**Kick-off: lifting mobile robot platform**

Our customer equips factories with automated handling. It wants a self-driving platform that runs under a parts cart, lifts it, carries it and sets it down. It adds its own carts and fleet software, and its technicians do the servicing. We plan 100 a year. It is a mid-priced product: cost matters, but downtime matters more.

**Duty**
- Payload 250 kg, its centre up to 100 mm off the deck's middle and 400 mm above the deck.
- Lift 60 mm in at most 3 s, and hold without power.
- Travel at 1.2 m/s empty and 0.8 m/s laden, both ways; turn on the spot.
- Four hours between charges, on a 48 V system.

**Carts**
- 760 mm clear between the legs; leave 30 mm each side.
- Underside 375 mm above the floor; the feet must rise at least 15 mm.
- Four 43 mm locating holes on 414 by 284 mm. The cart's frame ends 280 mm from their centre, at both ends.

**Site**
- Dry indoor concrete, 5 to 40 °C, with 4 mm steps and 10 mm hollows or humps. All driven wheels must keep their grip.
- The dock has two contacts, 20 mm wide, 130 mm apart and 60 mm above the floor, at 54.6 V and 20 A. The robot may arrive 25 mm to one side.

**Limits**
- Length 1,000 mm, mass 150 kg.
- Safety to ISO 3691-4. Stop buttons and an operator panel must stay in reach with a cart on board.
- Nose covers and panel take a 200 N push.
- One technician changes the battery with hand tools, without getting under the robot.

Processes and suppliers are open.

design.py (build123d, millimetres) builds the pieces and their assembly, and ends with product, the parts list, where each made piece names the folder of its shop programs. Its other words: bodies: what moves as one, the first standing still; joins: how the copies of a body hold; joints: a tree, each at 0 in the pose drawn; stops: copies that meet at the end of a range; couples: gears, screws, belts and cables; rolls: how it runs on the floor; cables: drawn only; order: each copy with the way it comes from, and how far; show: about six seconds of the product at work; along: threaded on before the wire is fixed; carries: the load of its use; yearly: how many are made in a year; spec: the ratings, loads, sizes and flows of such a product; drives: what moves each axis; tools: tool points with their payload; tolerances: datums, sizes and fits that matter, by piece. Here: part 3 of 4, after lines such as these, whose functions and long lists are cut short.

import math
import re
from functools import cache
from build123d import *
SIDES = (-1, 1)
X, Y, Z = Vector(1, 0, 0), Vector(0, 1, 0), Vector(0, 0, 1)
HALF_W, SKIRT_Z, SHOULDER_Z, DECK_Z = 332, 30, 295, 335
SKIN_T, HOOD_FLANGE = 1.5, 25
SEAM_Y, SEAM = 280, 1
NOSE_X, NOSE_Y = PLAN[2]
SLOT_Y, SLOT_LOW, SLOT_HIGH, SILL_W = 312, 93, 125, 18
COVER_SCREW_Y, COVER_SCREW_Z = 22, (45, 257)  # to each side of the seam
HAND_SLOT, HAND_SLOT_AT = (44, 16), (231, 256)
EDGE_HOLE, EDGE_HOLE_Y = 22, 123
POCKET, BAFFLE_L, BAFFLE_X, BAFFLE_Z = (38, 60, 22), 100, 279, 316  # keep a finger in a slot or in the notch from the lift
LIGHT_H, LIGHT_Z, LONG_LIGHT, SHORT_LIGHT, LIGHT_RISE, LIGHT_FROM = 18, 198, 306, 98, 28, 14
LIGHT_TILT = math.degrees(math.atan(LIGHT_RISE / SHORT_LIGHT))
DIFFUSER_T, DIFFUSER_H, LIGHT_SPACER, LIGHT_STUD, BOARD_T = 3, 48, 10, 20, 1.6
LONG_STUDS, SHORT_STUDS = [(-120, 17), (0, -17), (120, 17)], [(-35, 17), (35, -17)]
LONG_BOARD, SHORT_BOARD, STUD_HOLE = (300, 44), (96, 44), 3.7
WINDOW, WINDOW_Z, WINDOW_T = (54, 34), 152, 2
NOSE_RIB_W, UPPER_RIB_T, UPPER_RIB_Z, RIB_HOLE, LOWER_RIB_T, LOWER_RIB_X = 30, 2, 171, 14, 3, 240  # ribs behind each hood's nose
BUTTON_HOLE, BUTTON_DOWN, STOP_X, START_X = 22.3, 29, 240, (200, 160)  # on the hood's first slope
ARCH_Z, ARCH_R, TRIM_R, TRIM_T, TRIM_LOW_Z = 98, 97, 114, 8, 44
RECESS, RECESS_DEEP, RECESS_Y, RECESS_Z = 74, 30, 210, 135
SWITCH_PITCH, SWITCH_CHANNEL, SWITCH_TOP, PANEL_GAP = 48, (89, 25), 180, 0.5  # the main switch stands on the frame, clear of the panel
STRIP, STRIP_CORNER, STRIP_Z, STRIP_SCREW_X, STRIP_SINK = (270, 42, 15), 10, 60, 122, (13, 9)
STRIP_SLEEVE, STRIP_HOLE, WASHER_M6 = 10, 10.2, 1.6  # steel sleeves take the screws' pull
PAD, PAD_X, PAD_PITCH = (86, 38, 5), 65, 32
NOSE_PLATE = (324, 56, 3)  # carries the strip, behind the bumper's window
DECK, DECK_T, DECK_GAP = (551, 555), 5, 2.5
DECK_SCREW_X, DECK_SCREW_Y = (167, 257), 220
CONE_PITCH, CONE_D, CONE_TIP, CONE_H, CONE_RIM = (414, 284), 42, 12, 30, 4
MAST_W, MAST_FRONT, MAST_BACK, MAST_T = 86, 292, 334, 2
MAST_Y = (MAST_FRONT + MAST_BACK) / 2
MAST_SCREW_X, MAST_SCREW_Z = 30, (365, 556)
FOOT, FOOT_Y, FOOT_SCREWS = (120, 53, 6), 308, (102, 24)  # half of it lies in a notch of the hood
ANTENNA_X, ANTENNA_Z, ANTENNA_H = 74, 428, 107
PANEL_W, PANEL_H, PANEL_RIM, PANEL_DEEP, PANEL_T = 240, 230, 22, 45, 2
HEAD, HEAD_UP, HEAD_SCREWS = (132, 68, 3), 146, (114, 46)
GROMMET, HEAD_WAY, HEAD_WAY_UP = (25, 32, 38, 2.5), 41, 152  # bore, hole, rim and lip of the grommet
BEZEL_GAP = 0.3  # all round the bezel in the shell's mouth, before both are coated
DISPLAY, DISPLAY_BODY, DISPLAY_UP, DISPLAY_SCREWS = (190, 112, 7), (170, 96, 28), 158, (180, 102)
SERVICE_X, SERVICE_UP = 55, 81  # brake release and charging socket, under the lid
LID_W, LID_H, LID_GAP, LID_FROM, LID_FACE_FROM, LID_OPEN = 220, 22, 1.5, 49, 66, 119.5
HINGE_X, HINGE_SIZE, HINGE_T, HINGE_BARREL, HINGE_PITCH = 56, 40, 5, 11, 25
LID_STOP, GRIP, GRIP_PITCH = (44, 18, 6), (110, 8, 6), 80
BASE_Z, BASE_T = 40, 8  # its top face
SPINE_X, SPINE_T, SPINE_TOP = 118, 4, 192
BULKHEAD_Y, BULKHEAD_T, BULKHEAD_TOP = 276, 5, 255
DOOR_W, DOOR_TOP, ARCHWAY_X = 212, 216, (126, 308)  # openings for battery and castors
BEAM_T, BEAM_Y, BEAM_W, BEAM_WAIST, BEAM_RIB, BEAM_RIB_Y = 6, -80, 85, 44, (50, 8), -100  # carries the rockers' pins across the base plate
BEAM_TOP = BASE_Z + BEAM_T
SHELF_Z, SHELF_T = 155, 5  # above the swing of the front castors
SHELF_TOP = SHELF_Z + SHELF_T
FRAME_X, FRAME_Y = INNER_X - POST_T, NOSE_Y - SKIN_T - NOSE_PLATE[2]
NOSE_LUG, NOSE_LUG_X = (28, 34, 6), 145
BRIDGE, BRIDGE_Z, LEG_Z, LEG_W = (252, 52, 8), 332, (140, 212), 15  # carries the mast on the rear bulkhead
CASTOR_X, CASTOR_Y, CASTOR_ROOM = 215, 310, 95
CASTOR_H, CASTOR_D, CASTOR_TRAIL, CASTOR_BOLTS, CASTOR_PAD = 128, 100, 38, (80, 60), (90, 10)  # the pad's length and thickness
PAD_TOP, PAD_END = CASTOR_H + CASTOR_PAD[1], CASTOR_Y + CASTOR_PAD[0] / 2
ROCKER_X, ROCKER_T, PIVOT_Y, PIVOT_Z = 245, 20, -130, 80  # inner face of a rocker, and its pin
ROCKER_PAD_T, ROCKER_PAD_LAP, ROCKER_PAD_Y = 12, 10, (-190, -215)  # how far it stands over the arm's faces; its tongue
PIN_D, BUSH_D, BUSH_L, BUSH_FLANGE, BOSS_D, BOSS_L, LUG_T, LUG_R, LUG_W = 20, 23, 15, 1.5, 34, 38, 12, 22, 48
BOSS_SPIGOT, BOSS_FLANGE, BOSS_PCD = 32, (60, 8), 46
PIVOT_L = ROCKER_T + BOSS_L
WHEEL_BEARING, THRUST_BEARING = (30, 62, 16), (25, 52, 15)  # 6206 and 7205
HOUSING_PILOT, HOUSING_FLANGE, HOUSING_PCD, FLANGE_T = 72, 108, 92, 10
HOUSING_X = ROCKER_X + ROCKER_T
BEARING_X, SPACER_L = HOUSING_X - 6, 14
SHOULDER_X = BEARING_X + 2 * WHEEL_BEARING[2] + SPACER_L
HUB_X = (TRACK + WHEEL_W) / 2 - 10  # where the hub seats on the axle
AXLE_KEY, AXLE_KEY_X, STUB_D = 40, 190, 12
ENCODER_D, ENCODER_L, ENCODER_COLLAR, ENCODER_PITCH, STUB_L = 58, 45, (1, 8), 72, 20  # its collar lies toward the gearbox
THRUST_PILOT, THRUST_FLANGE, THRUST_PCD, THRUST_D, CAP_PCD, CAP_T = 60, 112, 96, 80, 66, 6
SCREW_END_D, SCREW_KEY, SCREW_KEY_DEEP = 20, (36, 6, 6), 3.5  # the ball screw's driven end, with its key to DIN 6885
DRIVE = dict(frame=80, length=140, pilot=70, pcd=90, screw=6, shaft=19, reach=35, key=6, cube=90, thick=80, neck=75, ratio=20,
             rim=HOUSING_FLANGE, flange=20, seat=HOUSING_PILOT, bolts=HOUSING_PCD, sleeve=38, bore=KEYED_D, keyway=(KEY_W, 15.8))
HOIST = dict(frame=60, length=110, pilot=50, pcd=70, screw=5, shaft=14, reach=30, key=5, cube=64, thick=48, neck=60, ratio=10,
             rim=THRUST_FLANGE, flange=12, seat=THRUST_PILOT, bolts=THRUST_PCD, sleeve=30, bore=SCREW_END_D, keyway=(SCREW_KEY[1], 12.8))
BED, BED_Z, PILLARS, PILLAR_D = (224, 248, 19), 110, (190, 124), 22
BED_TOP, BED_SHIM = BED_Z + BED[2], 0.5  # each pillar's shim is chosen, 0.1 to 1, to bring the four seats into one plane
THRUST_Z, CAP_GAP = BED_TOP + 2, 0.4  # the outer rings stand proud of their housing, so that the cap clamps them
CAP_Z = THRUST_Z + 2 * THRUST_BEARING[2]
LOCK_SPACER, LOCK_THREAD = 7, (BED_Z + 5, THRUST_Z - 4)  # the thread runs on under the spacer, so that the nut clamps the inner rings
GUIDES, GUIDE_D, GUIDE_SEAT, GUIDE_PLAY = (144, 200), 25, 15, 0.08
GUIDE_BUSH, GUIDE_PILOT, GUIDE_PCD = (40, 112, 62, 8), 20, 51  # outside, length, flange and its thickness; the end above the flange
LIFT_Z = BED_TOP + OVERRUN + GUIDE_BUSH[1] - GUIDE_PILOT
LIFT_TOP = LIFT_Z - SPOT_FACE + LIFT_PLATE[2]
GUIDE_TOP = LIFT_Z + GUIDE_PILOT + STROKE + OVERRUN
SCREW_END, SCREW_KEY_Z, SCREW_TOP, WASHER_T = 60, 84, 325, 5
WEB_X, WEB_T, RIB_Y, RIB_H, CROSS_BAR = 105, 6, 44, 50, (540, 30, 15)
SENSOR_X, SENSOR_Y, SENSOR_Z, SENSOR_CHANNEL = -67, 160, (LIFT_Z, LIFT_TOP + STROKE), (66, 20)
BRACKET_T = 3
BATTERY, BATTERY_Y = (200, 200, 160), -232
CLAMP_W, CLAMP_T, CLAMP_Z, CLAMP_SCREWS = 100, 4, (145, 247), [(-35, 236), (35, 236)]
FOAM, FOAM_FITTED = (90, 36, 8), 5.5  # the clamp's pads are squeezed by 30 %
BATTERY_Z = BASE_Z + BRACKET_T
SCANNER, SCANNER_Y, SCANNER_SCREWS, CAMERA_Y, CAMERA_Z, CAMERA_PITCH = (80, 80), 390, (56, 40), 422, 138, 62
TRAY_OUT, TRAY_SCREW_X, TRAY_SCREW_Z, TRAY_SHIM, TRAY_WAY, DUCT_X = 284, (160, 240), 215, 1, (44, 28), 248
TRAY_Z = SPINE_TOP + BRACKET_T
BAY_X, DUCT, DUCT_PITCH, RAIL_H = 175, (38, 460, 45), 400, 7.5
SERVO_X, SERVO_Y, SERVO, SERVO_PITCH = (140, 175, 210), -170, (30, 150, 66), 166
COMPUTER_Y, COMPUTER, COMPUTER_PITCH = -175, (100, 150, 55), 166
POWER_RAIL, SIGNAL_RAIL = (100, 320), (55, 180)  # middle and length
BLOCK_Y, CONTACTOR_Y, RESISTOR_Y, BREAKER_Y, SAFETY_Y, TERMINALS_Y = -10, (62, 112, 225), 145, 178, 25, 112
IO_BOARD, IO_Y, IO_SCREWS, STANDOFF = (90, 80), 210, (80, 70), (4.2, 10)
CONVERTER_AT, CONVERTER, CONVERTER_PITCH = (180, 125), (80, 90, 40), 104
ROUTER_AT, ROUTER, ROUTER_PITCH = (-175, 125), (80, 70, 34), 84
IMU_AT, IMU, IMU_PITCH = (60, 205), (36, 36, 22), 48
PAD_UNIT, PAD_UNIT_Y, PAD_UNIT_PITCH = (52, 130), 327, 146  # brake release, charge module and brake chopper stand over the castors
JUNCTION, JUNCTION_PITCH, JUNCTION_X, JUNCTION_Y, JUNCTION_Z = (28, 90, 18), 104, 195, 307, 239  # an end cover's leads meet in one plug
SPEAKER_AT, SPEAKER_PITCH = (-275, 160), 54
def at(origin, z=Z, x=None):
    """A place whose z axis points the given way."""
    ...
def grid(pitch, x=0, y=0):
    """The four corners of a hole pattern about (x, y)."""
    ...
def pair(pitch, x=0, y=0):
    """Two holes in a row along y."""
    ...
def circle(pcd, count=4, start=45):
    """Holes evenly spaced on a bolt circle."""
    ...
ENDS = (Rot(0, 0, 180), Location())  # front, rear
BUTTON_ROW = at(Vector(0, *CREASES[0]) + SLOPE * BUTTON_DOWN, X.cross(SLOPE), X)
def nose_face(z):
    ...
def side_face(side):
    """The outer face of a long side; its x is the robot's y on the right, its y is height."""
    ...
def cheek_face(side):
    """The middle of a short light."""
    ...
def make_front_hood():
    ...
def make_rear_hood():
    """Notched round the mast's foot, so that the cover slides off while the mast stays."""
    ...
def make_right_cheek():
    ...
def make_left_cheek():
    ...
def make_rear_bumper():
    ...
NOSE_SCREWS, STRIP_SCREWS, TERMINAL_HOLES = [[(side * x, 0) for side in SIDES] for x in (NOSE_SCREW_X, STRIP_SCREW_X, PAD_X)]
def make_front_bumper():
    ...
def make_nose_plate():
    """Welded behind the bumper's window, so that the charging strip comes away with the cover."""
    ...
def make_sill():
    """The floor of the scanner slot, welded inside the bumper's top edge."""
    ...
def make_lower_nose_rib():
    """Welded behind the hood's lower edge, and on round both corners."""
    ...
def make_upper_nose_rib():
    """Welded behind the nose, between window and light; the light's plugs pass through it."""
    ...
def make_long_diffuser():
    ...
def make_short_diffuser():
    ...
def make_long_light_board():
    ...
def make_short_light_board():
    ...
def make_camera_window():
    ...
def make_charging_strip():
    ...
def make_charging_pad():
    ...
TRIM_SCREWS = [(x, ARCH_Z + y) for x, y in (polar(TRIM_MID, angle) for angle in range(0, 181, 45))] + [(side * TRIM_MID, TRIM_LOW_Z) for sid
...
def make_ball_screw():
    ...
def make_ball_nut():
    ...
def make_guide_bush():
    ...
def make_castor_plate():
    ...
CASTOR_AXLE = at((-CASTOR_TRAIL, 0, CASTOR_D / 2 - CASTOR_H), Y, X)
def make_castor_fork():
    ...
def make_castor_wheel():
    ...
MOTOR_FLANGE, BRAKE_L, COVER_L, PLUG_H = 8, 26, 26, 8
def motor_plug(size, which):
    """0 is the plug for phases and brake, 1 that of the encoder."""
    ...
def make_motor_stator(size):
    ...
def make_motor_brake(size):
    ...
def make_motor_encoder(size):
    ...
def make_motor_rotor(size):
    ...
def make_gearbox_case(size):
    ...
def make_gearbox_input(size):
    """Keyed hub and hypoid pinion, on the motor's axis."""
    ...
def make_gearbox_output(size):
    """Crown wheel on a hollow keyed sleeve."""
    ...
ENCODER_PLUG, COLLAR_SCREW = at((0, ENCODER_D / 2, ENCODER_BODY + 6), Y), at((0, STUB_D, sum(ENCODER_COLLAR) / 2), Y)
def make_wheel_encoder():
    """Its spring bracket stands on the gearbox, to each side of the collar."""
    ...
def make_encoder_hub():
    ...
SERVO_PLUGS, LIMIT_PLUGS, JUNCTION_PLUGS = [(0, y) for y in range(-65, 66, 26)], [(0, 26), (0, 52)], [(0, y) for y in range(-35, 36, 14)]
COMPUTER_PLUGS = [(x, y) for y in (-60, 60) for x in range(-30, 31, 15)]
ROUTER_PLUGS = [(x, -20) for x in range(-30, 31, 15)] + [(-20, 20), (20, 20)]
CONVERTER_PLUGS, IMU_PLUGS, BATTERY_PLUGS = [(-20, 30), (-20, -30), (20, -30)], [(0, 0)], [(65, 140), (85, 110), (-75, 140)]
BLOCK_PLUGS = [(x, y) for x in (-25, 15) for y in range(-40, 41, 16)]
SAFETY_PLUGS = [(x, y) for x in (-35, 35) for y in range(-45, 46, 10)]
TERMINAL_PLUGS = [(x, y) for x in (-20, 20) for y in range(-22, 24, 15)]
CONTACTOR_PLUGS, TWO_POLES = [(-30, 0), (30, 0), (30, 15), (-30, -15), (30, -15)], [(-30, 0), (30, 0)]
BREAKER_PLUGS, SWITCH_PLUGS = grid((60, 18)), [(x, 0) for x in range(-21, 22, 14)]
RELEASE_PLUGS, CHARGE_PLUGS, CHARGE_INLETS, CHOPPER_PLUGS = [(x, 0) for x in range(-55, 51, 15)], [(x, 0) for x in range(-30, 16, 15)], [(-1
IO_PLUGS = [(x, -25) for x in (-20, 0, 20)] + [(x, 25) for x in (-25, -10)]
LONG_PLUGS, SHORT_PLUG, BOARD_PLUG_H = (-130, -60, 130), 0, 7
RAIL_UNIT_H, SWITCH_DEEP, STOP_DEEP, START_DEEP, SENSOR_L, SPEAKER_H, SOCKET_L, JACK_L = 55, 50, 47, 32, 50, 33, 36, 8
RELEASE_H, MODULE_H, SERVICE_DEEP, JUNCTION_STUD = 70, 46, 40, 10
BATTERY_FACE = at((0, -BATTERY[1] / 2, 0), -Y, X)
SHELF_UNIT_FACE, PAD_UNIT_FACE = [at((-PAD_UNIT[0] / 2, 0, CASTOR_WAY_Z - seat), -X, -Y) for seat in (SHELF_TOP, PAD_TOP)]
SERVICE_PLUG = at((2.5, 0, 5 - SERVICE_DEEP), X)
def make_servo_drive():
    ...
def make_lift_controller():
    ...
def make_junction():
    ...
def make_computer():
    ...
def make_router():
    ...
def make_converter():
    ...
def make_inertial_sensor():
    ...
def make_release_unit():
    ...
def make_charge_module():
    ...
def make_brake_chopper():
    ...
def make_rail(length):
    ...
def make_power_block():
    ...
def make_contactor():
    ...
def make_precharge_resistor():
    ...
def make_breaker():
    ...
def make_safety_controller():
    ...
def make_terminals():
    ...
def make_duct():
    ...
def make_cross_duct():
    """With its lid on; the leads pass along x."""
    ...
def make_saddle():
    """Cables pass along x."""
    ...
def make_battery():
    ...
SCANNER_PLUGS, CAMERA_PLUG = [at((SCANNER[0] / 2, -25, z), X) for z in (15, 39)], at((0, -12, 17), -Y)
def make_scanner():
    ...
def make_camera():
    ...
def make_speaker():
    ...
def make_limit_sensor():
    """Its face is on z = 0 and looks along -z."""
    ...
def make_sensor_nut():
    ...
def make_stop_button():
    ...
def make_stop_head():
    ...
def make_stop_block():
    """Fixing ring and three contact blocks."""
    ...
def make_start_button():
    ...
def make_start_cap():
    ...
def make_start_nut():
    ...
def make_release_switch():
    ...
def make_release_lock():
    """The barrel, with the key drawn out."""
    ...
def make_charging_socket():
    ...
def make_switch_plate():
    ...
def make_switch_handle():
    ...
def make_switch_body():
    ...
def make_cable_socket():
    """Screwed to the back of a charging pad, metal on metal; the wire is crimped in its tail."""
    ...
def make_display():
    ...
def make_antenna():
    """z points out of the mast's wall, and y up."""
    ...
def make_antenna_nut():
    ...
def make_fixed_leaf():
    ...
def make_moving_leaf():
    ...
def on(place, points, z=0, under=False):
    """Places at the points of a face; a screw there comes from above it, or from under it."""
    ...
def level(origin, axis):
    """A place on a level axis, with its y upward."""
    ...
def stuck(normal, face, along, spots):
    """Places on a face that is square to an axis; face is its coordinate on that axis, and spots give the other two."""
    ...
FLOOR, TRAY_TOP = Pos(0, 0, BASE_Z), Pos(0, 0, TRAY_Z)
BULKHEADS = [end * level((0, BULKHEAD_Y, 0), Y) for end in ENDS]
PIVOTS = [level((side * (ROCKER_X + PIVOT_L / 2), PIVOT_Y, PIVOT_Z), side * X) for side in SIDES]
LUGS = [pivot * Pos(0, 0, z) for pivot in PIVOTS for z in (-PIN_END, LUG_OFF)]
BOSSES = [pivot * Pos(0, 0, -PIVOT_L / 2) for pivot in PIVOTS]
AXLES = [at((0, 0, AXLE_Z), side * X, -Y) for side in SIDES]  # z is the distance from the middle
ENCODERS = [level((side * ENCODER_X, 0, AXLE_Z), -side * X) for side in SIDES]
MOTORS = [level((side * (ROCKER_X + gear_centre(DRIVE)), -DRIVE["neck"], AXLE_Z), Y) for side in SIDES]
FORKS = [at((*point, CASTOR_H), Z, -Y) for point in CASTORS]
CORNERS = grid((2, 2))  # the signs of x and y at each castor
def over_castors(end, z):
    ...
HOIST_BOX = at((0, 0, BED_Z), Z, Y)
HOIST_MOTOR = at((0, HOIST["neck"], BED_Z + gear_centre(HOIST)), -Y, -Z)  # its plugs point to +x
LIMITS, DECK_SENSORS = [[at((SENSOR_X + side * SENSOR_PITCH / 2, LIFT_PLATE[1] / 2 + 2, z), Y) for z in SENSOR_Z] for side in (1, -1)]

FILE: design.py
BATTERY_AT = Pos(0, BATTERY_Y, BATTERY_Z)
FOAMS = [at((0, BATTERY_FRONT + FOAM[1] / 2 + 5, BATTERY_TOP + FOAM_FITTED), -Z, X), at((0, BATTERY_FRONT - FOAM_FITTED, CLAMP_Z[0] + FOAM[1] / 2 + 2), Y, X)]
RELEASE_AT, CHARGE_AT, CHOPPER_AT = [at((i * CASTOR_X, j * PAD_UNIT_Y, z), Z, j * Y) for i, j, z in ((-1, -1, SHELF_TOP), (1, -1, SHELF_TOP), (1, 1, PAD_TOP))]
CROSS_DUCTS = [at((0, end * BULKHEAD_Y, (DOOR_TOP + BULKHEAD_TOP) // 2 + 1), -end * Y, X) for end in SIDES]
SCANNERS = [end * Pos(0, SCANNER_Y, BASE_Z + BRACKET_T) for end in ENDS]
CAMERAS = [end * Pos(0, CAMERA_Y, CAMERA_Z) for end in ENDS]
TRAY_NUTS = [level((side * x, y, TRAY_SCREW_Z), way) for side in SIDES
             for y, way in ((BRACKET_T - BULKHEAD_Y, Y), (BULKHEAD_Y - TRAY_SHIM - BRACKET_T, -Y)) for x in TRAY_SCREW_X]
SPINE_OUT, BULKHEAD_OUT, LEG_IN = SPINE_X + SPINE_T, BULKHEAD_Y + BULKHEAD_T, SPINE_X - BRIDGE[2]
FRAME_JUNCTIONS = [at((-JUNCTION_X, end * BULKHEAD_OUT, JUNCTION_Z), end * Y, end * Z) for end in SIDES]
COVER_JUNCTIONS = [at((JUNCTION_X, end * JUNCTION_Y, DECK_Z - SKIN_T), -Z, Y) for end in SIDES]
JUNCTION_STUDS = [place for junction in COVER_JUNCTIONS for place in on(junction, pair(JUNCTION_PITCH))]
SADDLES = {  # by the piece that each is stuck to
    "Bridge leg-1": stuck(-X, -SPINE_X, Z, [(297, 300)]) + stuck(X, -LEG_IN, Z, [(317, 255)]),
    "Bridge leg-2": stuck(-X, LEG_IN, Z, [(310, 265)]),
    "Front bulkhead-1": stuck(-Y, -BULKHEAD_OUT, Z, [(-300, 200)]) + stuck(-Y, -BULKHEAD_OUT, X, [(200, 230)]) + stuck(Y, -BULKHEAD_Y, Z, [(-303, 195)]),
    "Castor gusset-1": stuck(-X, -SPINE_OUT, Y, [(-325, 135)]),
    "Castor gusset-4": stuck(-X, SPINE_X, Z, [(292, 125)]),
    "Castor pad-1": stuck(Z, PAD_TOP, Y, [(-235, 340)]),
    "Spine-1": stuck(-X, -SPINE_OUT, Y, [(-265, 135), (-160, 180), (-85, 152)]) + stuck(-X, -SPINE_OUT, Z, [(70, 130)]) + stuck(X, -SPINE_X, Y, [(260, 58)]),
    "Spine-2": stuck(-X, SPINE_X, Z, [(235, 180)]) + stuck(X, SPINE_OUT, Y, [(140, 180), (240, 180)]),
    "Power tray-1": (stuck(-Z, SPINE_TOP, X, [(160, 155)])
                     + stuck(-Z, SPINE_TOP, Y, [(157, -185), (157, -50), (158, 80), (212, -150), (212, -20), (212, 115), (230, -80), (230, 40), (245, -140), (245, 65), (240, 165)])),
    "Signal tray-1": (stuck(-Z, SPINE_TOP, X, [(-235, 105), (-150, 235)])
                      + stuck(-Z, SPINE_TOP, Y, [(-250, -105), (-250, 40), (-250, 140), (-199, 170), (-175, 175), (-160, -205), (-160, -75), (-160, 20), (-158, 150)])
                      + stuck(Z, TRAY_Z, X, [(-145, 154)])),
    **{hood: on(ENDS[k] * BUTTON_ROW, [(SIDES[k] * x, 15) for x in (-150, -20, 90)], -SKIN_T, True) for k, hood in enumerate(("Front hood-1", "Rear hood-1"))},
}
SERVOS = [TRAY_TOP * Pos(x, SERVO_Y) for x in SERVO_X]
COMPUTER_AT, IO_AT = TRAY_TOP * Pos(-BAY_X, COMPUTER_Y), Pos(-BAY_X, IO_Y, SPINE_TOP + STANDOFF[1])
BLOCK, RESISTOR, BREAKER, *CONTACTORS = on(TRAY_TOP, [(BAY_X, y) for y in (BLOCK_Y, RESISTOR_Y, BREAKER_Y, *CONTACTOR_Y)], RAIL_H)
SAFETY, TERMINALS = on(TRAY_TOP, [(-BAY_X, SAFETY_Y), (-BAY_X, TERMINALS_Y)], RAIL_H)
LONG_LIGHTS = [end * nose_face(LIGHT_Z) for end in ENDS]
SHORT_LIGHTS = [end * cheek_face(side) * Rot(0, 0, -side * LIGHT_TILT) for end in ENDS for side in SIDES]
STUDS = [place for k in (0, 1) for light, points in ((LONG_LIGHTS[k], LONG_STUDS), *[(short, SHORT_STUDS) for short in SHORT_LIGHTS[2 * k:2 * k + 2]])
         for place in on(light, points, -SKIN_T, True)]
BOARD_DOWN = Pos(0, 0, -SKIN_T - DIFFUSER_T - LIGHT_SPACER - BOARD_T)
STOPS = [end * BUTTON_ROW * Pos(side * STOP_X, 0) for end in ENDS for side in SIDES]
STARTS = on(BUTTON_ROW, [(x, 0) for x in START_X])
CHARGER = ENDS[0] * nose_face(STRIP_Z) * Pos(0, 0, -SKIN_T)
PADS = on(CHARGER, [(side * PAD_X, 0) for side in SIDES])
SOCKETS = [pad * Pos(0, 0, STRIP[2] - PAD[2]) for pad in PADS]
SWITCH = side_face(1) * Pos(RECESS_Y, RECESS_Z, -SKIN_T - PANEL_GAP - RECESS_DEEP)
SWITCH_BACK = SWITCH * Pos(0, 0, -BRACKET_T)
POCKETS = [side_face(side) * Pos(side * HAND_SLOT_AT[0], HAND_SLOT_AT[1], -SKIN_T - PANEL_GAP - POCKET[2]) for side in SIDES]
ANTENNAS = [level((side * MAST_W / 2, MAST_Y, ANTENNA_Z), side * X) for side in SIDES]
SCREEN, MAST_HEAD = PANEL * Pos(0, DISPLAY_UP), PANEL * Pos(0, HEAD_UP, HEAD_FACE)
SERVICE = [PANEL * at((side * SERVICE_X, SERVICE_UP, 0), Z, -side * X) for side in SIDES]  # brake release, charging socket
BEZEL_NUTS = [PANEL * screw * Pos(0, 0, -2 * PANEL_T - BEZEL_GAP) * Rot(180, 0, 0) for screw in BEZEL_SCREWS]
LEAF_HOLES = [place for leaf in HINGE_HOLES for hinge in HINGES for place in on(PANEL * hinge, leaf)]

if __name__ == "__main__":
    corner_post, lug, pivot_bush = make_corner_post(), make_pivot_lug(), make_pivot_bush()
    clinch_nut, junction, sensor = make_clinch_nut(4), make_junction(), make_limit_sensor()

    def each(piece, places):
        return [place * piece for place in places]

    def axles(x):
        return [axle * Pos(0, 0, x) for axle in AXLES]

    def round_each(places, points, z=0, under=False):
        return [spot for place in places for spot in on(place, points, z, under)]

    wheel_bearings = [axle * Pos(0, 0, x) for axle in AXLES for x in (BEARING_X, SHOULDER_X - WHEEL_BEARING[2])]
    thrust_bearings = [Pos(0, 0, THRUST_Z + k * THRUST_BEARING[2]) for k in (0, 1)]
    sides = [side_face(side) for side in SIDES]
    assembly = Compound(children=[
        FLOOR * make_base_plate(),  # Base plate-1
        *each(make_spine(), [level((x, 0, BASE_Z), X) for x in (-SPINE_X - SPINE_T, SPINE_X)]),  # Spine
        FLOOR * make_pivot_beam(),  # Pivot beam-1
        level((0, BEAM_RIB_Y, BEAM_TOP), Y) * make_beam_rib(),  # Beam rib-1
        BULKHEADS[0] * make_front_bulkhead(),  # Front bulkhead-1
        BULKHEADS[1] * make_bulkhead(),  # Bulkhead-1
        *each(make_bridge_leg(), [level((x, BULKHEAD_Y + BULKHEAD_T, 0), X) for x in (-SPINE_X, SPINE_X - BRIDGE[2])]),  # Bridge leg
        Pos(0, MAST_Y, BRIDGE_Z - BRIDGE[2]) * make_mast_bridge(),  # Mast bridge-1
        *each(corner_post, [level((side * FRAME_X, end * SEAM_Y, 0), side * X) for side in SIDES for end in SIDES]),  # Corner post
        *each(make_nose_lug(), [level((side * NOSE_LUG_X, NOSE_LUG[2] / 2 - FRAME_Y, BASE_Z), -side * Y) for side in SIDES]),  # Nose lug
        *each(make_castor_gusset(), [level((i * (SPINE_X + SPINE_T / 2), 0, 0), j * X) for i, j in CORNERS]),  # Castor gusset
        *each(make_module_shelf(), over_castors(-1, SHELF_Z + SHELF_T / 2)),  # Module shelf
        *each(make_castor_pad(), over_castors(1, PAD_TOP - CASTOR_PAD[1] / 2)),  # Castor pad
        SWITCH_BACK * make_switch_bracket(),  # Switch bracket-1
        *each(make_slot_pocket(), POCKETS),  # Slot pocket
        *each(make_bed_pillar(), on(FLOOR, grid(PILLARS))),  # Bed pillar
        *each(lug, LUGS),  # Pivot lug
        Pos(0, BATTERY_Y, BASE_Z) * make_battery_tray(),  # Battery tray-1
        *each(make_pivot_pin(), PIVOTS),  # Pivot pin
        *each(make_set_screw(6, 12), [place * at((0, PIN_GROOVE[0] / 2 + 12, LUG_T / 2), Y) for place in LUGS]),  # Pin screw

        *each(make_rocker(), [level((x, 0, 0), X) for x in (-HOUSING_X, ROCKER_X)]),  # Rocker
        *each(make_rocker_pad(), over_castors(-1, CASTOR_H + ROCKER_PAD_T / 2)),  # Rocker pad
        *each(make_buffer(), [at((side * (ROCKER_X + ROCKER_T / 2), *seat), -Z) for side in SIDES for seat in BUFFERS]),  # Buffer
        *each(make_pivot_boss(), BOSSES),  # Pivot boss
        *each(make_cap_screw(6, 20), round_each(BOSSES, circle(BOSS_PCD), BOSS_SHOULDER)),  # Boss screw
        *each(pivot_bush, [pivot * Rot(turn, 0, 0) * Pos(0, 0, PIVOT_L / 2) for pivot in PIVOTS for turn in (180, 0)]),  # Pivot bush
        *each(make_castor_plate(), on(Location(), CASTORS, CASTOR_H)),  # Castor plate
        *each(make_castor_fork(), FORKS),  # Castor fork

        *each(make_castor_wheel(), [fork * CASTOR_AXLE for fork in FORKS]),  # Castor wheel
        *each(make_cap_screw(8, 12), round_each(on(Location(), CASTORS, CASTOR_H), grid(CASTOR_BOLTS), -3, True)),  # Castor screw
        *each(make_wheel_housing(), axles(HOUSING_X)),  # Wheel housing
        *each(make_outer_ring(*WHEEL_BEARING), wheel_bearings),  # Wheel bearing outer
        *each(make_inner_ring(*WHEEL_BEARING), wheel_bearings),  # Wheel bearing inner
        *each(make_bearing_spacer(), axles(BEARING_X + WHEEL_BEARING[2])),  # Bearing spacer
        *each(make_bore_circlip(), axles(BEARING_X)),  # Bore circlip
        *each(make_shaft_circlip(), axles(BEARING_X)),  # Shaft circlip
        *each(make_shaft_seal(), axles(SHOULDER_X + 3)),  # Shaft seal
        *each(make_axle(), AXLES),  # Axle
        *each(make_key(AXLE_KEY), [axle * key_seat(AXLE_KEY_X) for axle in AXLES]),  # Axle key
        *each(make_wheel_hub(), axles(HUB_X)),  # Wheel hub
        *each(make_tyre(), axles(HUB_X)),  # Tyre
        *each(make_tyre_band(), axles(HUB_X)),  # Tyre band
        *each(make_sunk_screw(6, 16), round_each(axles(HUB_X), WHEEL_HOLES, HUB_FACE - 2)),  # Wheel screw
        *each(make_gearbox_case(DRIVE), axles(ROCKER_X)),  # Drive gearbox
        *each(make_gearbox_output(DRIVE), axles(ROCKER_X)),  # Drive gearbox output
        *each(make_gearbox_input(DRIVE), MOTORS),  # Drive gearbox input
        *each(make_cap_screw(8, 45), round_each(axles(HOUSING_X), circle(HOUSING_PCD), FLANGE_T)),  # Housing screw
        *each(make_motor_stator(DRIVE), MOTORS),  # Drive motor
        *each(make_motor_rotor(DRIVE), MOTORS),  # Drive motor rotor
        *each(make_motor_brake(DRIVE), MOTORS),  # Drive motor brake
        *each(make_motor_encoder(DRIVE), MOTORS),  # Drive motor encoder
        *each(make_cap_screw(6, 20), round_each(MOTORS, circle(DRIVE["pcd"]), -MOTOR_FLANGE, True)),  # Drive motor screw
        *each(make_wheel_encoder(), ENCODERS),  # Wheel encoder
        *each(make_encoder_hub(), ENCODERS),  # Wheel encoder hub
        *each(make_set_screw(3, 6), [encoder * COLLAR_SCREW for encoder in ENCODERS]),  # Encoder set screw
        *each(make_cap_screw(4, 8), round_each(ENCODERS, [(side * ENCODER_PITCH / 2, 0) for side in SIDES], 2)),  # Encoder screw

        *each(make_bed_shim(), on(FLOOR, grid(PILLARS), PILLAR_H)),  # Bed shim
        Pos(0, 0, BED_Z) * make_lift_bed(),  # Lift bed-1
        *each(make_cap_screw(8, 35), on(Location(), grid(PILLARS), BED_TOP)),  # Bed screw
        Pos(0, 0, BED_TOP) * make_thrust_housing(),  # Thrust housing-1
        *each(make_cap_screw(8, 40), on(Location(), circle(THRUST_PCD), BED_TOP + FLANGE_T)),  # Thrust screw
        *each(make_outer_ring(*THRUST_BEARING), thrust_bearings),  # Thrust bearing outer
        *each(make_inner_ring(*THRUST_BEARING), thrust_bearings),  # Thrust bearing inner
        Pos(0, 0, CAP_Z) * make_thrust_cap(),  # Thrust cap-1
        *each(make_button_screw(5, 16), on(Location(), CAP_HOLES, CAP_Z + CAP_T)),  # Cap screw
        Pos(0, 0, THRUST_Z - LOCK_SPACER) * make_thrust_spacer(),  # Thrust spacer-1
        Pos(0, 0, THRUST_Z - LOCK_SPACER) * make_lock_nut(),  # Lock nut-1
        HOIST_BOX * Pos(0, 0, -BED_Z) * make_ball_screw(),  # Ball screw-1
        HOIST_BOX * Pos(0, 0, -BED_Z) * SCREW_KEY_SEAT * make_key(*SCREW_KEY),  # Screw key-1
        Pos(0, 0, LIFT_Z) * make_ball_nut(),  # Ball nut-1
        *each(make_cap_screw(8, 35), on(Location(), NUT_BOLTS, LIFT_TOP)),  # Nut screw
        *each(make_nut(8), on(Location(), NUT_BOLTS, LIFT_Z - 12, True)),  # Flange nut
        HOIST_BOX * make_gearbox_case(HOIST),  # Lift gearbox-1
        HOIST_BOX * make_gearbox_output(HOIST),  # Lift gearbox output-1
        HOIST_MOTOR * make_gearbox_input(HOIST),  # Lift gearbox input-1
        HOIST_MOTOR * make_motor_stator(HOIST),  # Lift motor-1
        HOIST_MOTOR * make_motor_rotor(HOIST),  # Lift motor rotor-1
        HOIST_MOTOR * make_motor_brake(HOIST),  # Lift motor brake-1
        HOIST_MOTOR * make_motor_encoder(HOIST),  # Lift motor encoder-1
        *each(make_cap_screw(5, 16), on(HOIST_MOTOR, circle(HOIST["pcd"]), -MOTOR_FLANGE, True)),  # Lift motor screw
        *each(make_guide_post(), on(Location(), grid(GUIDES), BED_TOP - GUIDE_SEAT)),  # Guide post
        *each(make_button_screw(10, 20), on(Location(), grid(GUIDES), BED_Z, True)),  # Post screw
        *each(make_stop_washer(), on(Location(), grid(GUIDES), GUIDE_TOP)),  # Stop washer
        *each(make_cap_screw(10, 20), on(Location(), grid(GUIDES), GUIDE_TOP + WASHER_T)),  # Stop screw
        Pos(0, 0, LIFT_Z) * make_lift_plate(),  # Lift plate-1
        *each(make_lift_web(), [level((side * WEB_X, 0, 0), side * X) for side in SIDES]),  # Lift web
        *each(make_lift_rib(), [level((0, end * RIB_Y, LIFT_TOP), -end * Y) for end in SIDES]),  # Lift rib
        *each(make_cross_bar(), on(Location(), pair(2 * DECK_SCREW_Y), BAR_Z)),  # Cross bar
        *each(make_guide_bush(), on(Location(), grid(GUIDES), LIFT_Z)),  # Guide bush
        *each(make_cap_screw(5, 16), on(Location(), BUSH_HOLES, LIFT_Z - GUIDE_BUSH[3], True)),  # Bush screw
        Pos(SENSOR_X, SENSOR_Y) * make_sensor_bracket(),  # Sensor bracket-1
        *each(sensor, LIMITS),  # Limit sensor
        *each(sensor, DECK_SENSORS),  # Deck sensor
        *each(make_sensor_nut(), [at((place.position.X, y, place.position.Z), Y) for y in (SENSOR_Y - 4, SENSOR_Y + BRACKET_T) for place in LIMITS + DECK_SENSORS]),  # Limit sensor nut
        Pos(0, 0, DECK_Z - DECK_T) * make_deck(),  # Deck-1
        *each(make_deck_guard(), [end * Pos(0, 0, DECK_Z - DECK_T) for end in ENDS]),  # Deck guard
        *each(make_cone(), on(Location(), grid(CONE_PITCH), DECK_Z)),  # Cone
        *each(make_nut(12), on(Location(), grid(CONE_PITCH), DECK_Z - DECK_T, True)),  # Cone nut
        *each(make_sunk_screw(5, 16), on(Location(), DECK_SCREWS, DECK_Z)),  # Deck screw

        BATTERY_AT * make_battery(),  # Battery-1
        Location() * make_battery_clamp(),  # Battery clamp-1
        *each(make_battery_pad(), FOAMS),  # Battery pad
        *each(make_cap_screw(6, 10), on(BULKHEADS[0], CLAMP_SCREWS, BULKHEAD_T + CLAMP_T)),  # Clamp screw
        *each(make_scanner_bracket(), ENDS),  # Scanner bracket
        *each(make_dowel(), round_each(ENDS, WING_DOWELS, BASE_Z - BASE_T)),  # Bracket dowel
        *each(make_cap_screw(6, 10), round_each(ENDS, WING_SCREWS, BASE_Z + BRACKET_T)),  # Bracket screw
        *each(make_scanner(), SCANNERS),  # Scanner
        *each(make_button_screw(5, 10), round_each(ENDS, SCANNER_HOLES, BASE_Z, True)),  # Scanner screw
        *each(make_camera(), CAMERAS),  # Camera
        *each(make_cap_screw(3, 6), round_each(CAMERAS, [(side * CAMERA_PITCH / 2, 0) for side in SIDES], 3)),  # Camera screw
        FLOOR * Pos(*CONVERTER_AT) * make_converter(),  # Converter-1
        FLOOR * Pos(*ROUTER_AT) * make_router(),  # Router-1
        FLOOR * Pos(*IMU_AT) * make_inertial_sensor(),  # Inertial sensor-1
        FLOOR * Pos(*SPEAKER_AT) * make_speaker(),  # Speaker-1
        *each(make_cap_screw(4, 10), on(FLOOR, FLOOR_SCREWS, 3)),  # Floor screw
        RELEASE_AT * make_release_unit(),  # Brake release unit-1
        CHARGE_AT * make_charge_module(),  # Charge module-1
        CHOPPER_AT * make_brake_chopper(),  # Brake chopper-1
        *each(make_cap_screw(4, 10), round_each((RELEASE_AT, CHARGE_AT, CHOPPER_AT), pair(PAD_UNIT_PITCH), 3)),  # Module screw
        *each(junction, FRAME_JUNCTIONS),  # Frame junction
        *each(make_cap_screw(4, 8), round_each(FRAME_JUNCTIONS, pair(JUNCTION_PITCH), 3)),  # Junction screw
        Pos(0, 0, SPINE_TOP) * make_signal_tray(),  # Signal tray-1
        Pos(0, 0, SPINE_TOP) * make_power_tray(),  # Power tray-1
        *each(make_clinch_nut(5), TRAY_NUTS),  # Tray nut
        *each(make_washer(5), on(BULKHEADS[1], TRAY_SCREWS, -TRAY_SHIM)),  # Tray washer
        *each(make_button_screw(5, 12), round_each(BULKHEADS, TRAY_SCREWS, BULKHEAD_T)),  # Tray screw
        *each(clinch_nut, on(TRAY_TOP, sum(SIGNAL_SCREWS + POWER_SCREWS, []), -BRACKET_T, True)),  # Unit nut
        *each(make_saddle(), sum(SADDLES.values(), [])),  # Wire saddle
        *each(make_duct(), on(TRAY_TOP, [(side * DUCT_X, 0) for side in SIDES])),  # Cable duct
        *each(make_cross_duct(), CROSS_DUCTS),  # Cross duct
        *each(make_button_screw(4, 8), on(TRAY_TOP, SIGNAL_SCREWS[0][:2] + POWER_SCREWS[0][:2], 1.5)),  # Duct screw
        TRAY_TOP * Pos(-BAY_X, SIGNAL_RAIL[0]) * make_rail(SIGNAL_RAIL[1]),  # Signal rail-1
        TRAY_TOP * Pos(BAY_X, POWER_RAIL[0]) * make_rail(POWER_RAIL[1]),  # Power rail-1
        *each(make_button_screw(4, 8), on(TRAY_TOP, SIGNAL_SCREWS[0][2:] + POWER_SCREWS[0][2:], 1)),  # Rail screw
        COMPUTER_AT * make_computer(),  # Computer-1
        *each(make_servo_drive(), SERVOS[::2]),  # Servo drive
        SERVOS[1] * make_lift_controller(),  # Lift controller-1
        *each(make_cap_screw(4, 8), on(TRAY_TOP, SIGNAL_SCREWS[1] + POWER_SCREWS[1], 3)),  # Unit screw
        BLOCK * make_power_block(),  # Power terminals-1
        BREAKER * make_breaker(),  # Circuit breaker-1
        *each(make_contactor(), CONTACTORS),  # Contactor
        RESISTOR * make_precharge_resistor(),  # Precharge resistor-1
        SAFETY * make_safety_controller(),  # Safety controller-1
        TERMINALS * make_terminals(),  # Control terminals-1
        IO_AT * make_output_board(),  # Output board-1
        *each(make_standoff(), on(IO_AT, grid(IO_SCREWS), -STANDOFF[1])),  # Board standoff
        *each(make_cap_screw(3, 6), on(IO_AT, grid(IO_SCREWS), BOARD_T)),  # Board screw

        ENDS[0] * make_front_hood(),  # Front hood-1
        ENDS[1] * make_rear_hood(),  # Rear hood-1
        *each(make_left_cheek(), ENDS),  # Left cheek
        *each(make_right_cheek(), ENDS),  # Right cheek
        ENDS[0] * make_front_bumper(),  # Front bumper-1
        ENDS[1] * make_rear_bumper(),  # Rear bumper-1
        *each(make_sill(), [end * Pos(0, 0, SLOT_LOW - SKIN_T) for end in ENDS]),  # Sill
        *each(make_lower_nose_rib(), [end * Pos(0, 0, SLOT_HIGH) for end in ENDS]),  # Lower nose rib
        *each(make_upper_nose_rib(), [end * Pos(0, NOSE_Y - SKIN_T, UPPER_RIB_Z) for end in ENDS]),  # Upper nose rib
        *each(make_weld_stud(4, JUNCTION_STUD), JUNCTION_STUDS),  # Junction stud
        *each(junction, COVER_JUNCTIONS),  # Cover junction
        *each(make_nut(4), round_each(JUNCTION_STUDS, [(0, 0)], 3)),  # Junction nut
        *each(make_weld_stud(3, LIGHT_STUD), STUDS),  # Light stud
        *each(make_long_diffuser(), round_each(LONG_LIGHTS, [(0, 0)], -SKIN_T - DIFFUSER_T)),  # Long diffuser
        *each(make_short_diffuser(), round_each(SHORT_LIGHTS, [(0, 0)], -SKIN_T - DIFFUSER_T)),  # Short diffuser
        *each(make_light_spacer(), round_each(STUDS, [(0, 0)], DIFFUSER_T)),  # Light spacer
        *each(make_long_light_board(), [light * BOARD_DOWN for light in LONG_LIGHTS]),  # Long light board
        *each(make_short_light_board(), [light * BOARD_DOWN for light in SHORT_LIGHTS]),  # Short light board
        *each(make_nut(3), round_each(STUDS, [(0, 0)], DIFFUSER_T + LIGHT_SPACER + BOARD_T)),  # Light nut
        *each(make_camera_window(), [end * nose_face(WINDOW_Z) * Pos(0, 0, -SKIN_T - WINDOW_T) for end in ENDS]),  # Camera window
        *each(make_stop_button(), STOPS),  # Stop button
        *each(make_stop_head(), STOPS),  # Stop button head
        *each(make_stop_block(), STOPS),  # Stop button contacts
        *each(make_start_button(), STARTS),  # Push button
        *each(make_start_cap(), STARTS),  # Push button cap
        *each(make_start_nut(), round_each(STARTS, [(0, 0)], -SKIN_T, True)),  # Push button nut
        Location() * make_left_panel(),  # Left panel-1
        Location() * make_right_panel(),  # Right panel-1
        Pos(0, EDGE_HOLE_Y) * make_notch_baffle(),  # Notch baffle-1
        *each(make_button_screw(5, 8), round_each(sides, [(end * SEAM_Y + k * COVER_SCREW_Y, z) for end in SIDES for k in SIDES for z in COVER_SCREW_Z])),  # Cover screw
        *each(make_wheel_trim(), sides),  # Wheel trim
        *each(clinch_nut, round_each(sides, TRIM_SCREWS, -SKIN_T, True)),  # Clinch nut
        *each(make_button_screw(4, 12), round_each(sides, TRIM_SCREWS, TRIM_T)),  # Trim screw
        SWITCH * make_switch_recess(),  # Switch recess-1
        SWITCH_BACK * make_switch_body(),  # Main switch-1
        SWITCH * Pos(0, 0, SKIN_T) * make_switch_plate(),  # Main switch plate-1
        SWITCH * Pos(0, 0, SKIN_T) * make_switch_handle(),  # Main switch handle-1
        *each(make_button_screw(4, 16), on(SWITCH, grid((SWITCH_PITCH, SWITCH_PITCH)), SKIN_T + 4)),  # Switch screw
        CHARGER * Pos(0, 0, -NOSE_PLATE[2]) * make_nose_plate(),  # Nose plate-1
        *each(make_button_screw(5, 10), on(CHARGER, NOSE_SCREWS)),  # Nose screw
        CHARGER * make_charging_strip(),  # Charging strip-1
        *each(make_clinch_nut(6), on(CHARGER, STRIP_SCREWS, -NOSE_PLATE[2], True)),  # Strip nut
        *each(make_strip_sleeve(), on(CHARGER, STRIP_SCREWS)),  # Strip sleeve
        *each(make_washer(6), on(CHARGER, STRIP_SCREWS, STRIP[2] - STRIP_SINK[1])),  # Strip washer
        *each(make_cap_screw(6, 16), on(CHARGER, STRIP_SCREWS, STRIP[2] - STRIP_SINK[1] + WASHER_M6)),  # Strip screw
        *each(make_charging_pad(), round_each(PADS, [(0, 0)], STRIP[2] - PAD[2])),  # Charging pad
        *each(make_sunk_screw(5, 12), round_each(PADS, [(k * PAD_PITCH, 0) for k in SIDES], STRIP[2])),  # Pad screw
        *each(make_insert(), round_each(SOCKETS, [(k * PAD_PITCH, 0) for k in SIDES])),  # Pad insert
        *each(make_sunk_screw(5, 12), round_each(PADS, [(0, 0)], STRIP[2])),  # Terminal screw
        *each(make_cable_socket(), SOCKETS),  # Cable socket

        Location() * make_mast(),  # Mast-1
        Pos(0, MAST_Y, BRIDGE_Z) * make_mast_foot(),  # Mast foot-1
        MAST_HEAD * make_mast_head(),  # Mast head-1
        *each(make_mast_tie(), [level((0, MAST_FRONT + MAST_T, z), Y) for z in MAST_SCREW_Z]),  # Mast tie
        Location() * make_mast_cover(),  # Mast cover-1
        *each(make_button_screw(4, 8), on(level((0, MAST_FRONT, 0), -Y), [(side * MAST_SCREW_X, z) for side in SIDES for z in MAST_SCREW_Z])),  # Mast cover screw
        *each(make_button_screw(6, 14), on(Location(), grid(FOOT_SCREWS, y=MAST_Y), MAST_Z)),  # Mast screw
        *each(make_antenna(), ANTENNAS),  # Antenna
        *each(make_antenna_nut(), round_each(ANTENNAS, [(0, 0)], -MAST_T, True)),  # Antenna nut
        PANEL * make_panel_shell(),  # Panel shell-1
        PANEL * Pos(0, HEAD_WAY_UP, -PANEL_DEEP) * make_grommet(),  # Grommet-1
        *each(make_clinch_nut(5), on(MAST_HEAD, grid(HEAD_SCREWS), HEAD[2] + PANEL_T)),  # Head nut
        *each(make_button_screw(5, 8), on(MAST_HEAD, grid(HEAD_SCREWS), 0, True)),  # Head screw
        PANEL * make_panel_bezel(),  # Panel bezel-1
        *each(clinch_nut, BEZEL_NUTS),  # Bezel nut
        *each(make_button_screw(4, 8), [PANEL * screw for screw in BEZEL_SCREWS]),  # Bezel screw
        SCREEN * make_display(),  # Display-1
        *each(make_button_screw(3, 6), on(SCREEN, grid(DISPLAY_SCREWS), -PANEL_T, True)),  # Display screw
        SERVICE[0] * make_release_switch(),  # Brake release switch-1
        SERVICE[0] * make_release_lock(),  # Brake release lock-1
        SERVICE[1] * make_charging_socket(),  # Charging socket-1
        *each(make_start_nut(), round_each(SERVICE, [(0, 0)], -PANEL_T, True)),  # Bezel ring nut
        PANEL * make_lid(),  # Lid-1
        PANEL * Pos(0, PANEL_H, LID_GAP) * make_lid_stop(),  # Lid stop-1
        PANEL * GRIP_AT * make_lid_grip(),  # Lid grip-1
        *each(make_button_screw(3, 6), on(PANEL * GRIP_AT, [(side * GRIP_PITCH / 2, 0) for side in SIDES], -PANEL_T, True)),  # Grip screw
        *each(make_fixed_leaf(), [PANEL * hinge for hinge in HINGES]),  # Hinge fixed leaf
        *each(make_moving_leaf(), [PANEL * hinge for hinge in HINGES]),  # Hinge moving leaf
        *each(clinch_nut, round_each(LEAF_HOLES, [(0, 0)], -PANEL_T, True)),  # Hinge nut
        *each(make_sunk_screw(4, 10), round_each(LEAF_HOLES, [(0, 0)], HINGE_T)),  # Hinge screw
    ])


# ---------------------------------------------------------------- Harness

# Diameter and sheath: 10 mm2 single cores; thin-wall cores in a sleeve, 2 x 4 mm2 for supply and 3 x 2.5 + 2 x 0.5 for a motor; screened multicores.
PLUS, MINUS, PAIR, PHASES = (8, "red rubber"), (8, "black rubber"), (8, "grey rubber"), (8, "orange rubber")
FEEDBACK, DATA, FEED, CONTROL, SAFE, COAX = (6, "green rubber"), (6, "blue rubber"), (6, "grey rubber"), (4.5, "grey rubber"), (4.5, "yellow rubber"), (4.5, "black rubber")
TRUNK = (8, "yellow rubber")  # 18 x 0.25 mm2, to an end cover
BEND = {8: 25, 6: 20, 4.5: 15}  # radius by diameter


def ports(place, points, z):
    return on(place, points, z + PLUG_H)


def mouth(plug):
    return plug * Pos(0, 0, PLUG_H)


def backs(places, z):
    return [on(place, [(0, 0)], -z, True)[0] for place in places]


def edge_ports(light, board, xs):
    return [light * BOARD_DOWN * at((x, -board[1] / 2, BOARD_T + 2.4), -Y) for x in xs]


def behind_display(x):
    """The corners from a part under the lid to the grommet, and on into the mast."""
    up, out = HEAD_WAY_UP - 1, SERVICE_PLUG.position.Z
    return [(PANEL * Pos(*point)).position for point in ((x, SERVICE_UP, out), (x, up, out), (x, up, out - 23.5))]


def lead(kind, start, way, end, body="frame", via=()):
    """A cable between two ports. Each word of way is one straight run along the axes that it names, to the given coordinate or to that of the end."""
    radius = BEND[kind[0]]
    first, last = [port.position + port.z_axis.direction * (radius + 2) for port in (start, end)]
    path = [start.position, first, *via]
    for word in way.split():
        goal = {axis: float(value) if value else tuple(last)["xyz".index(axis)] for axis, value in re.findall(r"([xyz])(-?\d*)", word)}
        path.append(Vector(*[goal.get(axis, value) for axis, value in zip("xyz", path[-1])]))
    path.append(end.position)
    through = [(start.position, start.z_axis.direction)]
    for before, corner, after in zip(path, path[1:], path[2:]):
        into, out = (corner - before).normalized(), (after - corner).normalized()
        reach = radius * math.tan(math.radians(into.get_angle(out) / 2))
        if reach > 0.1:
            through += [(point, heading) for point, heading in ((corner - into * reach, into), (corner + out * reach, out)) if (point - through[-1][0]).length > 1]
    through.append((end.position, -end.z_axis.direction))
    if body != "frame":
        del through[1:3]  # the first bend hangs free, and gives as the rocker swings
    return {"d": kind[0], "finish": kind[1], "through": [["frame" if k else body, list(point), list(heading)] for k, (point, heading) in enumerate(through)]}


battery, switch = ports(BATTERY_AT * BATTERY_FACE, BATTERY_PLUGS, 0), on(SWITCH_BACK, SWITCH_PLUGS, -SWITCH_DEEP - PLUG_H, True)

block, breaker, resistor, safety, terminals = [ports(place, points, RAIL_UNIT_H) for place, points in
                                               ((BLOCK, BLOCK_PLUGS), (BREAKER, BREAKER_PLUGS), (RESISTOR, TWO_POLES), (SAFETY, SAFETY_PLUGS), (TERMINALS, TERMINAL_PLUGS))]
release, charge, chopper = [ports(face, points, 0) for face, points in
                            ((RELEASE_AT * SHELF_UNIT_FACE, RELEASE_PLUGS), (CHARGE_AT * SHELF_UNIT_FACE, CHARGE_PLUGS), (CHOPPER_AT * PAD_UNIT_FACE, CHOPPER_PLUGS))]
junctions, cover = [[ports(place, JUNCTION_PLUGS, JUNCTION[2]) for place in places] for places in (FRAME_JUNCTIONS, COVER_JUNCTIONS)]
inlet, service = ports(CHARGE_AT, CHARGE_INLETS, MODULE_H), [mouth(place * SERVICE_PLUG) for place in SERVICE]
contactor = [ports(place, CONTACTOR_PLUGS, RAIL_UNIT_H) for place in CONTACTORS]
servo, limit_input = [ports(place, SERVO_PLUGS, SERVO[2]) for place in SERVOS], ports(SERVOS[1], LIMIT_PLUGS, SERVO[2])
motor = [[mouth(place * motor_plug(size, k)) for k in (0, 1)] for place, size in ((MOTORS[0], DRIVE), (HOIST_MOTOR, HOIST), (MOTORS[1], DRIVE))]
computer, board = ports(COMPUTER_AT, COMPUTER_PLUGS, COMPUTER[2]), on(IO_AT, IO_PLUGS, BOARD_T + BOARD_PLUG_H)
converter, router, imu = [ports(FLOOR * Pos(*spot), points, size[2]) for spot, points, size in
                          ((CONVERTER_AT, CONVERTER_PLUGS, CONVERTER), (ROUTER_AT, ROUTER_PLUGS, ROUTER), (IMU_AT, IMU_PLUGS, IMU))]
scanner = [[mouth(place * plug) for plug in SCANNER_PLUGS] for place in SCANNERS]
camera, encoder = [mouth(place * CAMERA_PLUG) for place in CAMERAS], [mouth(place * ENCODER_PLUG) for place in ENCODERS]
stop, start, pad, antenna = backs(STOPS, STOP_DEEP), backs(STARTS, START_DEEP), backs(SOCKETS, SOCKET_L), backs(ANTENNAS, JACK_L)
limit, deck = [[place * Pos(0, 0, SENSOR_L) for place in places] for places in (LIMITS, DECK_SENSORS)]
speaker = FLOOR * Pos(*SPEAKER_AT, SPEAKER_H)
screen = on(PANEL, [(0, HEAD_WAY_UP + 8), (0, HEAD_WAY_UP - 2)], -DISPLAY_BODY[2], True)
long_light = [edge_ports(light, LONG_BOARD, LONG_PLUGS) for light in LONG_LIGHTS]
short_light = [edge_ports(light, SHORT_BOARD, [SHORT_PLUG])[0] for light in SHORT_LIGHTS]

# Rails: 48 V, 50 A from the battery through the first poles of main switch and breaker to the power terminals (PLUS, MINUS); 48 V, 50 A
#   from there through contactors 1 and 2, back to the terminals, and by a slow 25 A fuse each to the three drives and the brake chopper (PAIR);
#   24 V, 10 A from the converter (fused 10 A) through the fused control terminals to computer, router, display, safety controller,
#   output board and brake release unit; 5 V, 3 A from the computer's USB ports; 54.6 V, 20 A from the charging pads, or 5 A from
#   the charging socket, through the charge module, the second poles of main switch and breaker, contactor 3 and a 25 A fuse of the
#   power terminals; 24 V, 2 A from the brake release unit's own battery.
# Contactor 1 closes first and fills the drives' capacitors through the 22 ohm resistor across contactor 2, which follows after 0.5 s.
#   The chopper stays on the drives' side of both, and takes the energy of braking from 57 V on.
# Charging: the module's diodes pass current inward only, so pads and socket are dead unless a charger is on them. The converter's standby
#   input is tapped ahead of contactor 3 but behind the main switch: a robot with a flat battery wakes and closes contactor 3, and one
#   that is switched off stays dead on its dock or lead. The safety controller reads the mirror contacts of all three contactors, and the
#   pads' and the socket's voltage apart. While contactor 3 is closed or the socket is live, it holds contactors 1 and 2 open, so neither
#   wheels nor lift have power. To leave the dock the computer opens contactor 3; live pads then allow 0.1 m/s backward, and no more.
# Motors and brakes: the wheels on servo drives 1 and 2 (20 A, 48 A for 3 s), the lift on its controller (6 A, limited to 10 A), each
#   by one PHASES lead with its brake (24 V, 0.5 A).
# Encoders: each motor's on its drive, the two wheel encoders on the safety controller (FEEDBACK).
# Lift: its two end switches go straight to its controller, which stops it in 20 ms and 0.5 mm, whatever the computer does. Two deck sensors
#   tell the safety controller down from up: between them it allows no travel, and with the deck up it takes the cart's scanner fields, the gentler ramp and 1 m/s.
# Stop buttons, scanners, start and reset: inputs of the safety controller (SAFE). Every stop is one of category 1 (SS1): the drives brake
#   on a ramp of 1.2 m/s2, or 0.8 with the deck up, which takes a friction of up to 0.3 at the tyres, and the controller watches it on the wheel encoders. At standstill it
#   drops the torque-off line and the brakes close; after a stop button it drops contactors 1 and 2 as well. Only if the ramp is missed does
#   it do all this at once. That line and the 24 V for the drives' logic and brakes run with the CAN bus from drive to drive.
# Brake release, with or without power: the key switch under the lid puts the unit's battery on the drives' release inputs, for as long as the
#   key is held. Left, it frees both wheels; right, the lift, which a load then lowers slowly against the motor's shorted phases. A contact of
#   it holds torque off. The unit's outputs pass a relay whose coil lies in series with the third contacts of all four stop buttons, so any of
#   them closes the brakes again; while the robot is on, the safety controller lets that relay pick up at standstill only.
# Cameras, inertial sensor, speaker, display and battery data: computer. Scanner data and antennas: router.
# The lights (24 V, 0.5 A) and the coil of contactor 3: output board, on the computer's RS-232 port. There is no fan.
# Covers: the side panels carry no lead. An end cover's buttons and lights meet in its junction, and leave it by one plugged trunk; the trunks
#   and the pads' leads hang slack enough for a cover to be drawn 250 mm off and then unplugged.
# The leads lie in the trays' ducts and in saddles, 12 mm or more from all that the lift moves. They cross its bay in the two closed ducts,
#   or lower than the carriage comes. The ties between the saddles and the edge trim in the frame's cut-outs are left out
CABLES = [
    # Battery, main switch, breaker and the two contactors in series
    lead(PLUS, battery[0], "x130 y-290 x y183 yz", switch[1]),
    lead(PLUS, switch[2], "x z185 y290 x255 y240 z235 y z x", breaker[1]),
    lead(PLUS, breaker[0], "x195 y125 xy", block[5]),
    lead(MINUS, battery[1], "x135 z230 y-292 x300 y-240 x250 y z x", block[6]),
    lead(PLUS, block[9], "z300 xy", contactor[0][1]),
    lead(PLUS, contactor[0][0], "y", contactor[1][0]),
    lead(PLUS, contactor[1][1], "xy", block[11]),
    lead(CONTROL, contactor[1][3], "z285 x175 y x", resistor[0]),
    lead(CONTROL, contactor[1][4], "x235 y x", resistor[1]),
    # Charging, through the second poles of main switch and breaker; the pads' leads rise just behind the scanner's field, outside its leads
    lead(PLUS, pad[0], "y-371z100 z130 x-130y-392z xy", inlet[0]),
    lead(MINUS, pad[1], "y-371z100 z130 y-395z185 x-30 z xy", inlet[1]),
    lead(CONTROL, service[1], "z310 x95 z215 x155 z185 y-265 xz", charge[3], via=behind_display(7)),
    lead(PLUS, charge[1], "y-255 x245y-200z180 y100 xy150z y", switch[0]),
    lead(PLUS, switch[3], "x195 z185 y290 x245 y240 z xy", breaker[3]),
    lead(PLUS, breaker[2], "xy", contactor[2][1]),
    lead(PLUS, contactor[2][0], "z295 x205 y120 xy", block[4]),
    lead(MINUS, charge[0], "y-244 z225 y z x", block[7]),
    lead(FEED, contactor[2][4], "x240y250 z178 y x", converter[2]),
    lead(SAFE, charge[2], "y-253 x250 z225 x-240 y z285 x", safety[10]),
    # Drives: left wheel, lift, right wheel
    lead(PAIR, block[0], "z xy", servo[0][5]),
    lead(PAIR, block[1], "xyz", servo[1][5]),
    lead(PAIR, block[2], "xyz", servo[2][5]),
    lead(PAIR, block[10], "x250 z210 y250 xz", chopper[0]),
    lead(PHASES, motor[0][0], "x-290 y-265 z235 x240 y-180 z300 xy", servo[0][4], "left rocker"),
    lead(PHASES, motor[1][0], "x120 z155 y240 x240 z215 y z x", servo[1][4]),
    lead(PHASES, motor[2][0], "x240 y-235 z220 y-170 z xy", servo[2][4], "right rocker"),
    lead(FEEDBACK, motor[0][1], "z160 x-250 y-250 z265 x-120 z225 x125 z xy", servo[0][3], "left rocker"),
    lead(FEEDBACK, motor[1][1], "x130 z175 x230 y-240 z250 y z x", servo[1][3]),
    lead(FEEDBACK, motor[2][1], "z160 x250 y-250 z y-210 xy", servo[2][3], "right rocker"),
    lead(CONTROL, computer[4], "x-115 z245 y-265 x230 y z295 x", servo[0][0]),
    lead(CONTROL, limit[0], "y215 x-130 y255 x240 y z x", limit_input[0]),
    lead(CONTROL, limit[1], "y220 z240 x-130 y260 x245 y z x", limit_input[1]),
    lead(CONTROL, servo[0][1], "xy", servo[1][0]),
    lead(CONTROL, servo[1][1], "xy", servo[2][0]),
    lead(SAFE, servo[2][1], "y-255 x165 z230 x-240 y-35 z xy", safety[0]),
    # Brake release
    lead(CONTROL, terminals[3], "x-230 z250 x-260 z220 y-240 x-230 z185 xz", release[1]),
    lead(CONTROL, service[0], "z315 y340 x-125 y300 z185 x-160 y-265 xz", release[2], via=behind_display(-7)),
    lead(SAFE, release[3], "y-245 x-245 z205 y z x", safety[1]),
    lead(CONTROL, release[4], "y-255 x-250 z240 x z295 y", servo[0][2]),
    lead(CONTROL, release[5], "y-255 z225 x z y", servo[1][2]),
    lead(CONTROL, release[6], "y-270 x-300 z240 x245 y-210 z xy", servo[2][2]),
    lead(SAFE, junctions[0][2], "x-300 y-245 x z", release[7]),
    lead(SAFE, junctions[1][2], "x-300 y255 x-255 y200z215 y-240 z178 xz", release[0]),
    # 24 V
    lead(PAIR, block[8], "x245 z235 y250 z125 x y", converter[1]),
    lead(PAIR, converter[0], "y235 x105 z210 y285 x-90 y235 x-145 y185 z290 xyz", terminals[7]),
    lead(CONTROL, terminals[0], "x-235 z235 y-105 z xy", computer[5]),
    lead(CONTROL, terminals[4], "z290 x-185 y55 x-155 xy", safety[19]),
    lead(CONTROL, terminals[1], "x-230 z245 x-290 z185 x", router[0]),
    lead(CONTROL, terminals[2], "y150 z y", board[0]),
    lead(CONTROL, screen[1], "z320 x-95 z200 y270 x-125 y150 x-170 z xy", terminals[6]),
    # Safety circuit
    lead(SAFE, safety[18], "z285 x-235 z225 y255 x235 y z x", contactor[0][2]),
    lead(SAFE, safety[17], "z295 x-240 y80 z235 y265 x235 y z x", contactor[1][2]),
    lead(SAFE, safety[16], "z285 x-240 z225 y260 x125 z xy", contactor[2][3]),
    lead(SAFE, junctions[0][0], "x-292 y-255 x-240 y z x", safety[2]),
    lead(SAFE, junctions[1][0], "x-292 y262 x-250 y z x", safety[9]),
    lead(SAFE, deck[0], "y210 x-245 y z285 x", safety[14]),
    lead(SAFE, deck[1], "y210 z250 x-240 y z290 x", safety[15]),
    lead(SAFE, scanner[0][1], "x-98y-360 z135 x-130 y-250 z175 x-255 z205 y z x", safety[3]),
    lead(SAFE, scanner[1][1], "x100 y290 z205 x-95 y260 x-225 y85 z285 xy", safety[8]),
    lead(FEEDBACK, encoder[0], "z160 y-70 y-130z180 y-235 x-250 z220 y z300 x", safety[4], "left rocker"),
    lead(FEEDBACK, encoder[1], "z160 y70 y130z180 y265 x300 z230 x-245 y10 z xy", safety[5], "right rocker"),
    # Network, sensors and operator panel
    lead(DATA, computer[6], "x-235 z215 y235 z175 xy", router[1]),
    lead(DATA, safety[7], "x-255 z225 y250 z180 x y", router[2]),
    lead(DATA, scanner[0][0], "x-110y-361 z112 x-138z137 y-230 y-190z155 y70 z xy", router[3]),
    lead(DATA, scanner[1][0], "y285 x-105 y160 z110 xy", router[4]),
    lead(COAX, antenna[0], "x-17 z310 x-105 z220 x z185 y", router[5]),
    lead(COAX, antenna[1], "x17 z320 y345 x-125 y295 z185 x y", router[6]),
    lead(DATA, screen[0], "z310 y355 x-100 y315 z210 y260 x-250 y-100 z xy", computer[8]),
    lead(CONTROL, camera[0], "y-365 x-90 x-140z175 x-300 y-290 z240 y-260 x-200 z xy", computer[2]),
    lead(CONTROL, camera[1], "y360 x-235 y280 z185 y240 z220 y-90 z xy", computer[7]),
    lead(CONTROL, imu[0], "x-130 y235 z175 x-250 z205 y-140 z270 xyz", computer[9]),
    lead(CONTROL, speaker, "x-220 z180 x-250 y-245 z xy", computer[0]),
    lead(CONTROL, battery[2], "x-135 y-295 x-200 y-245 x-230 z285 xy", computer[3]),
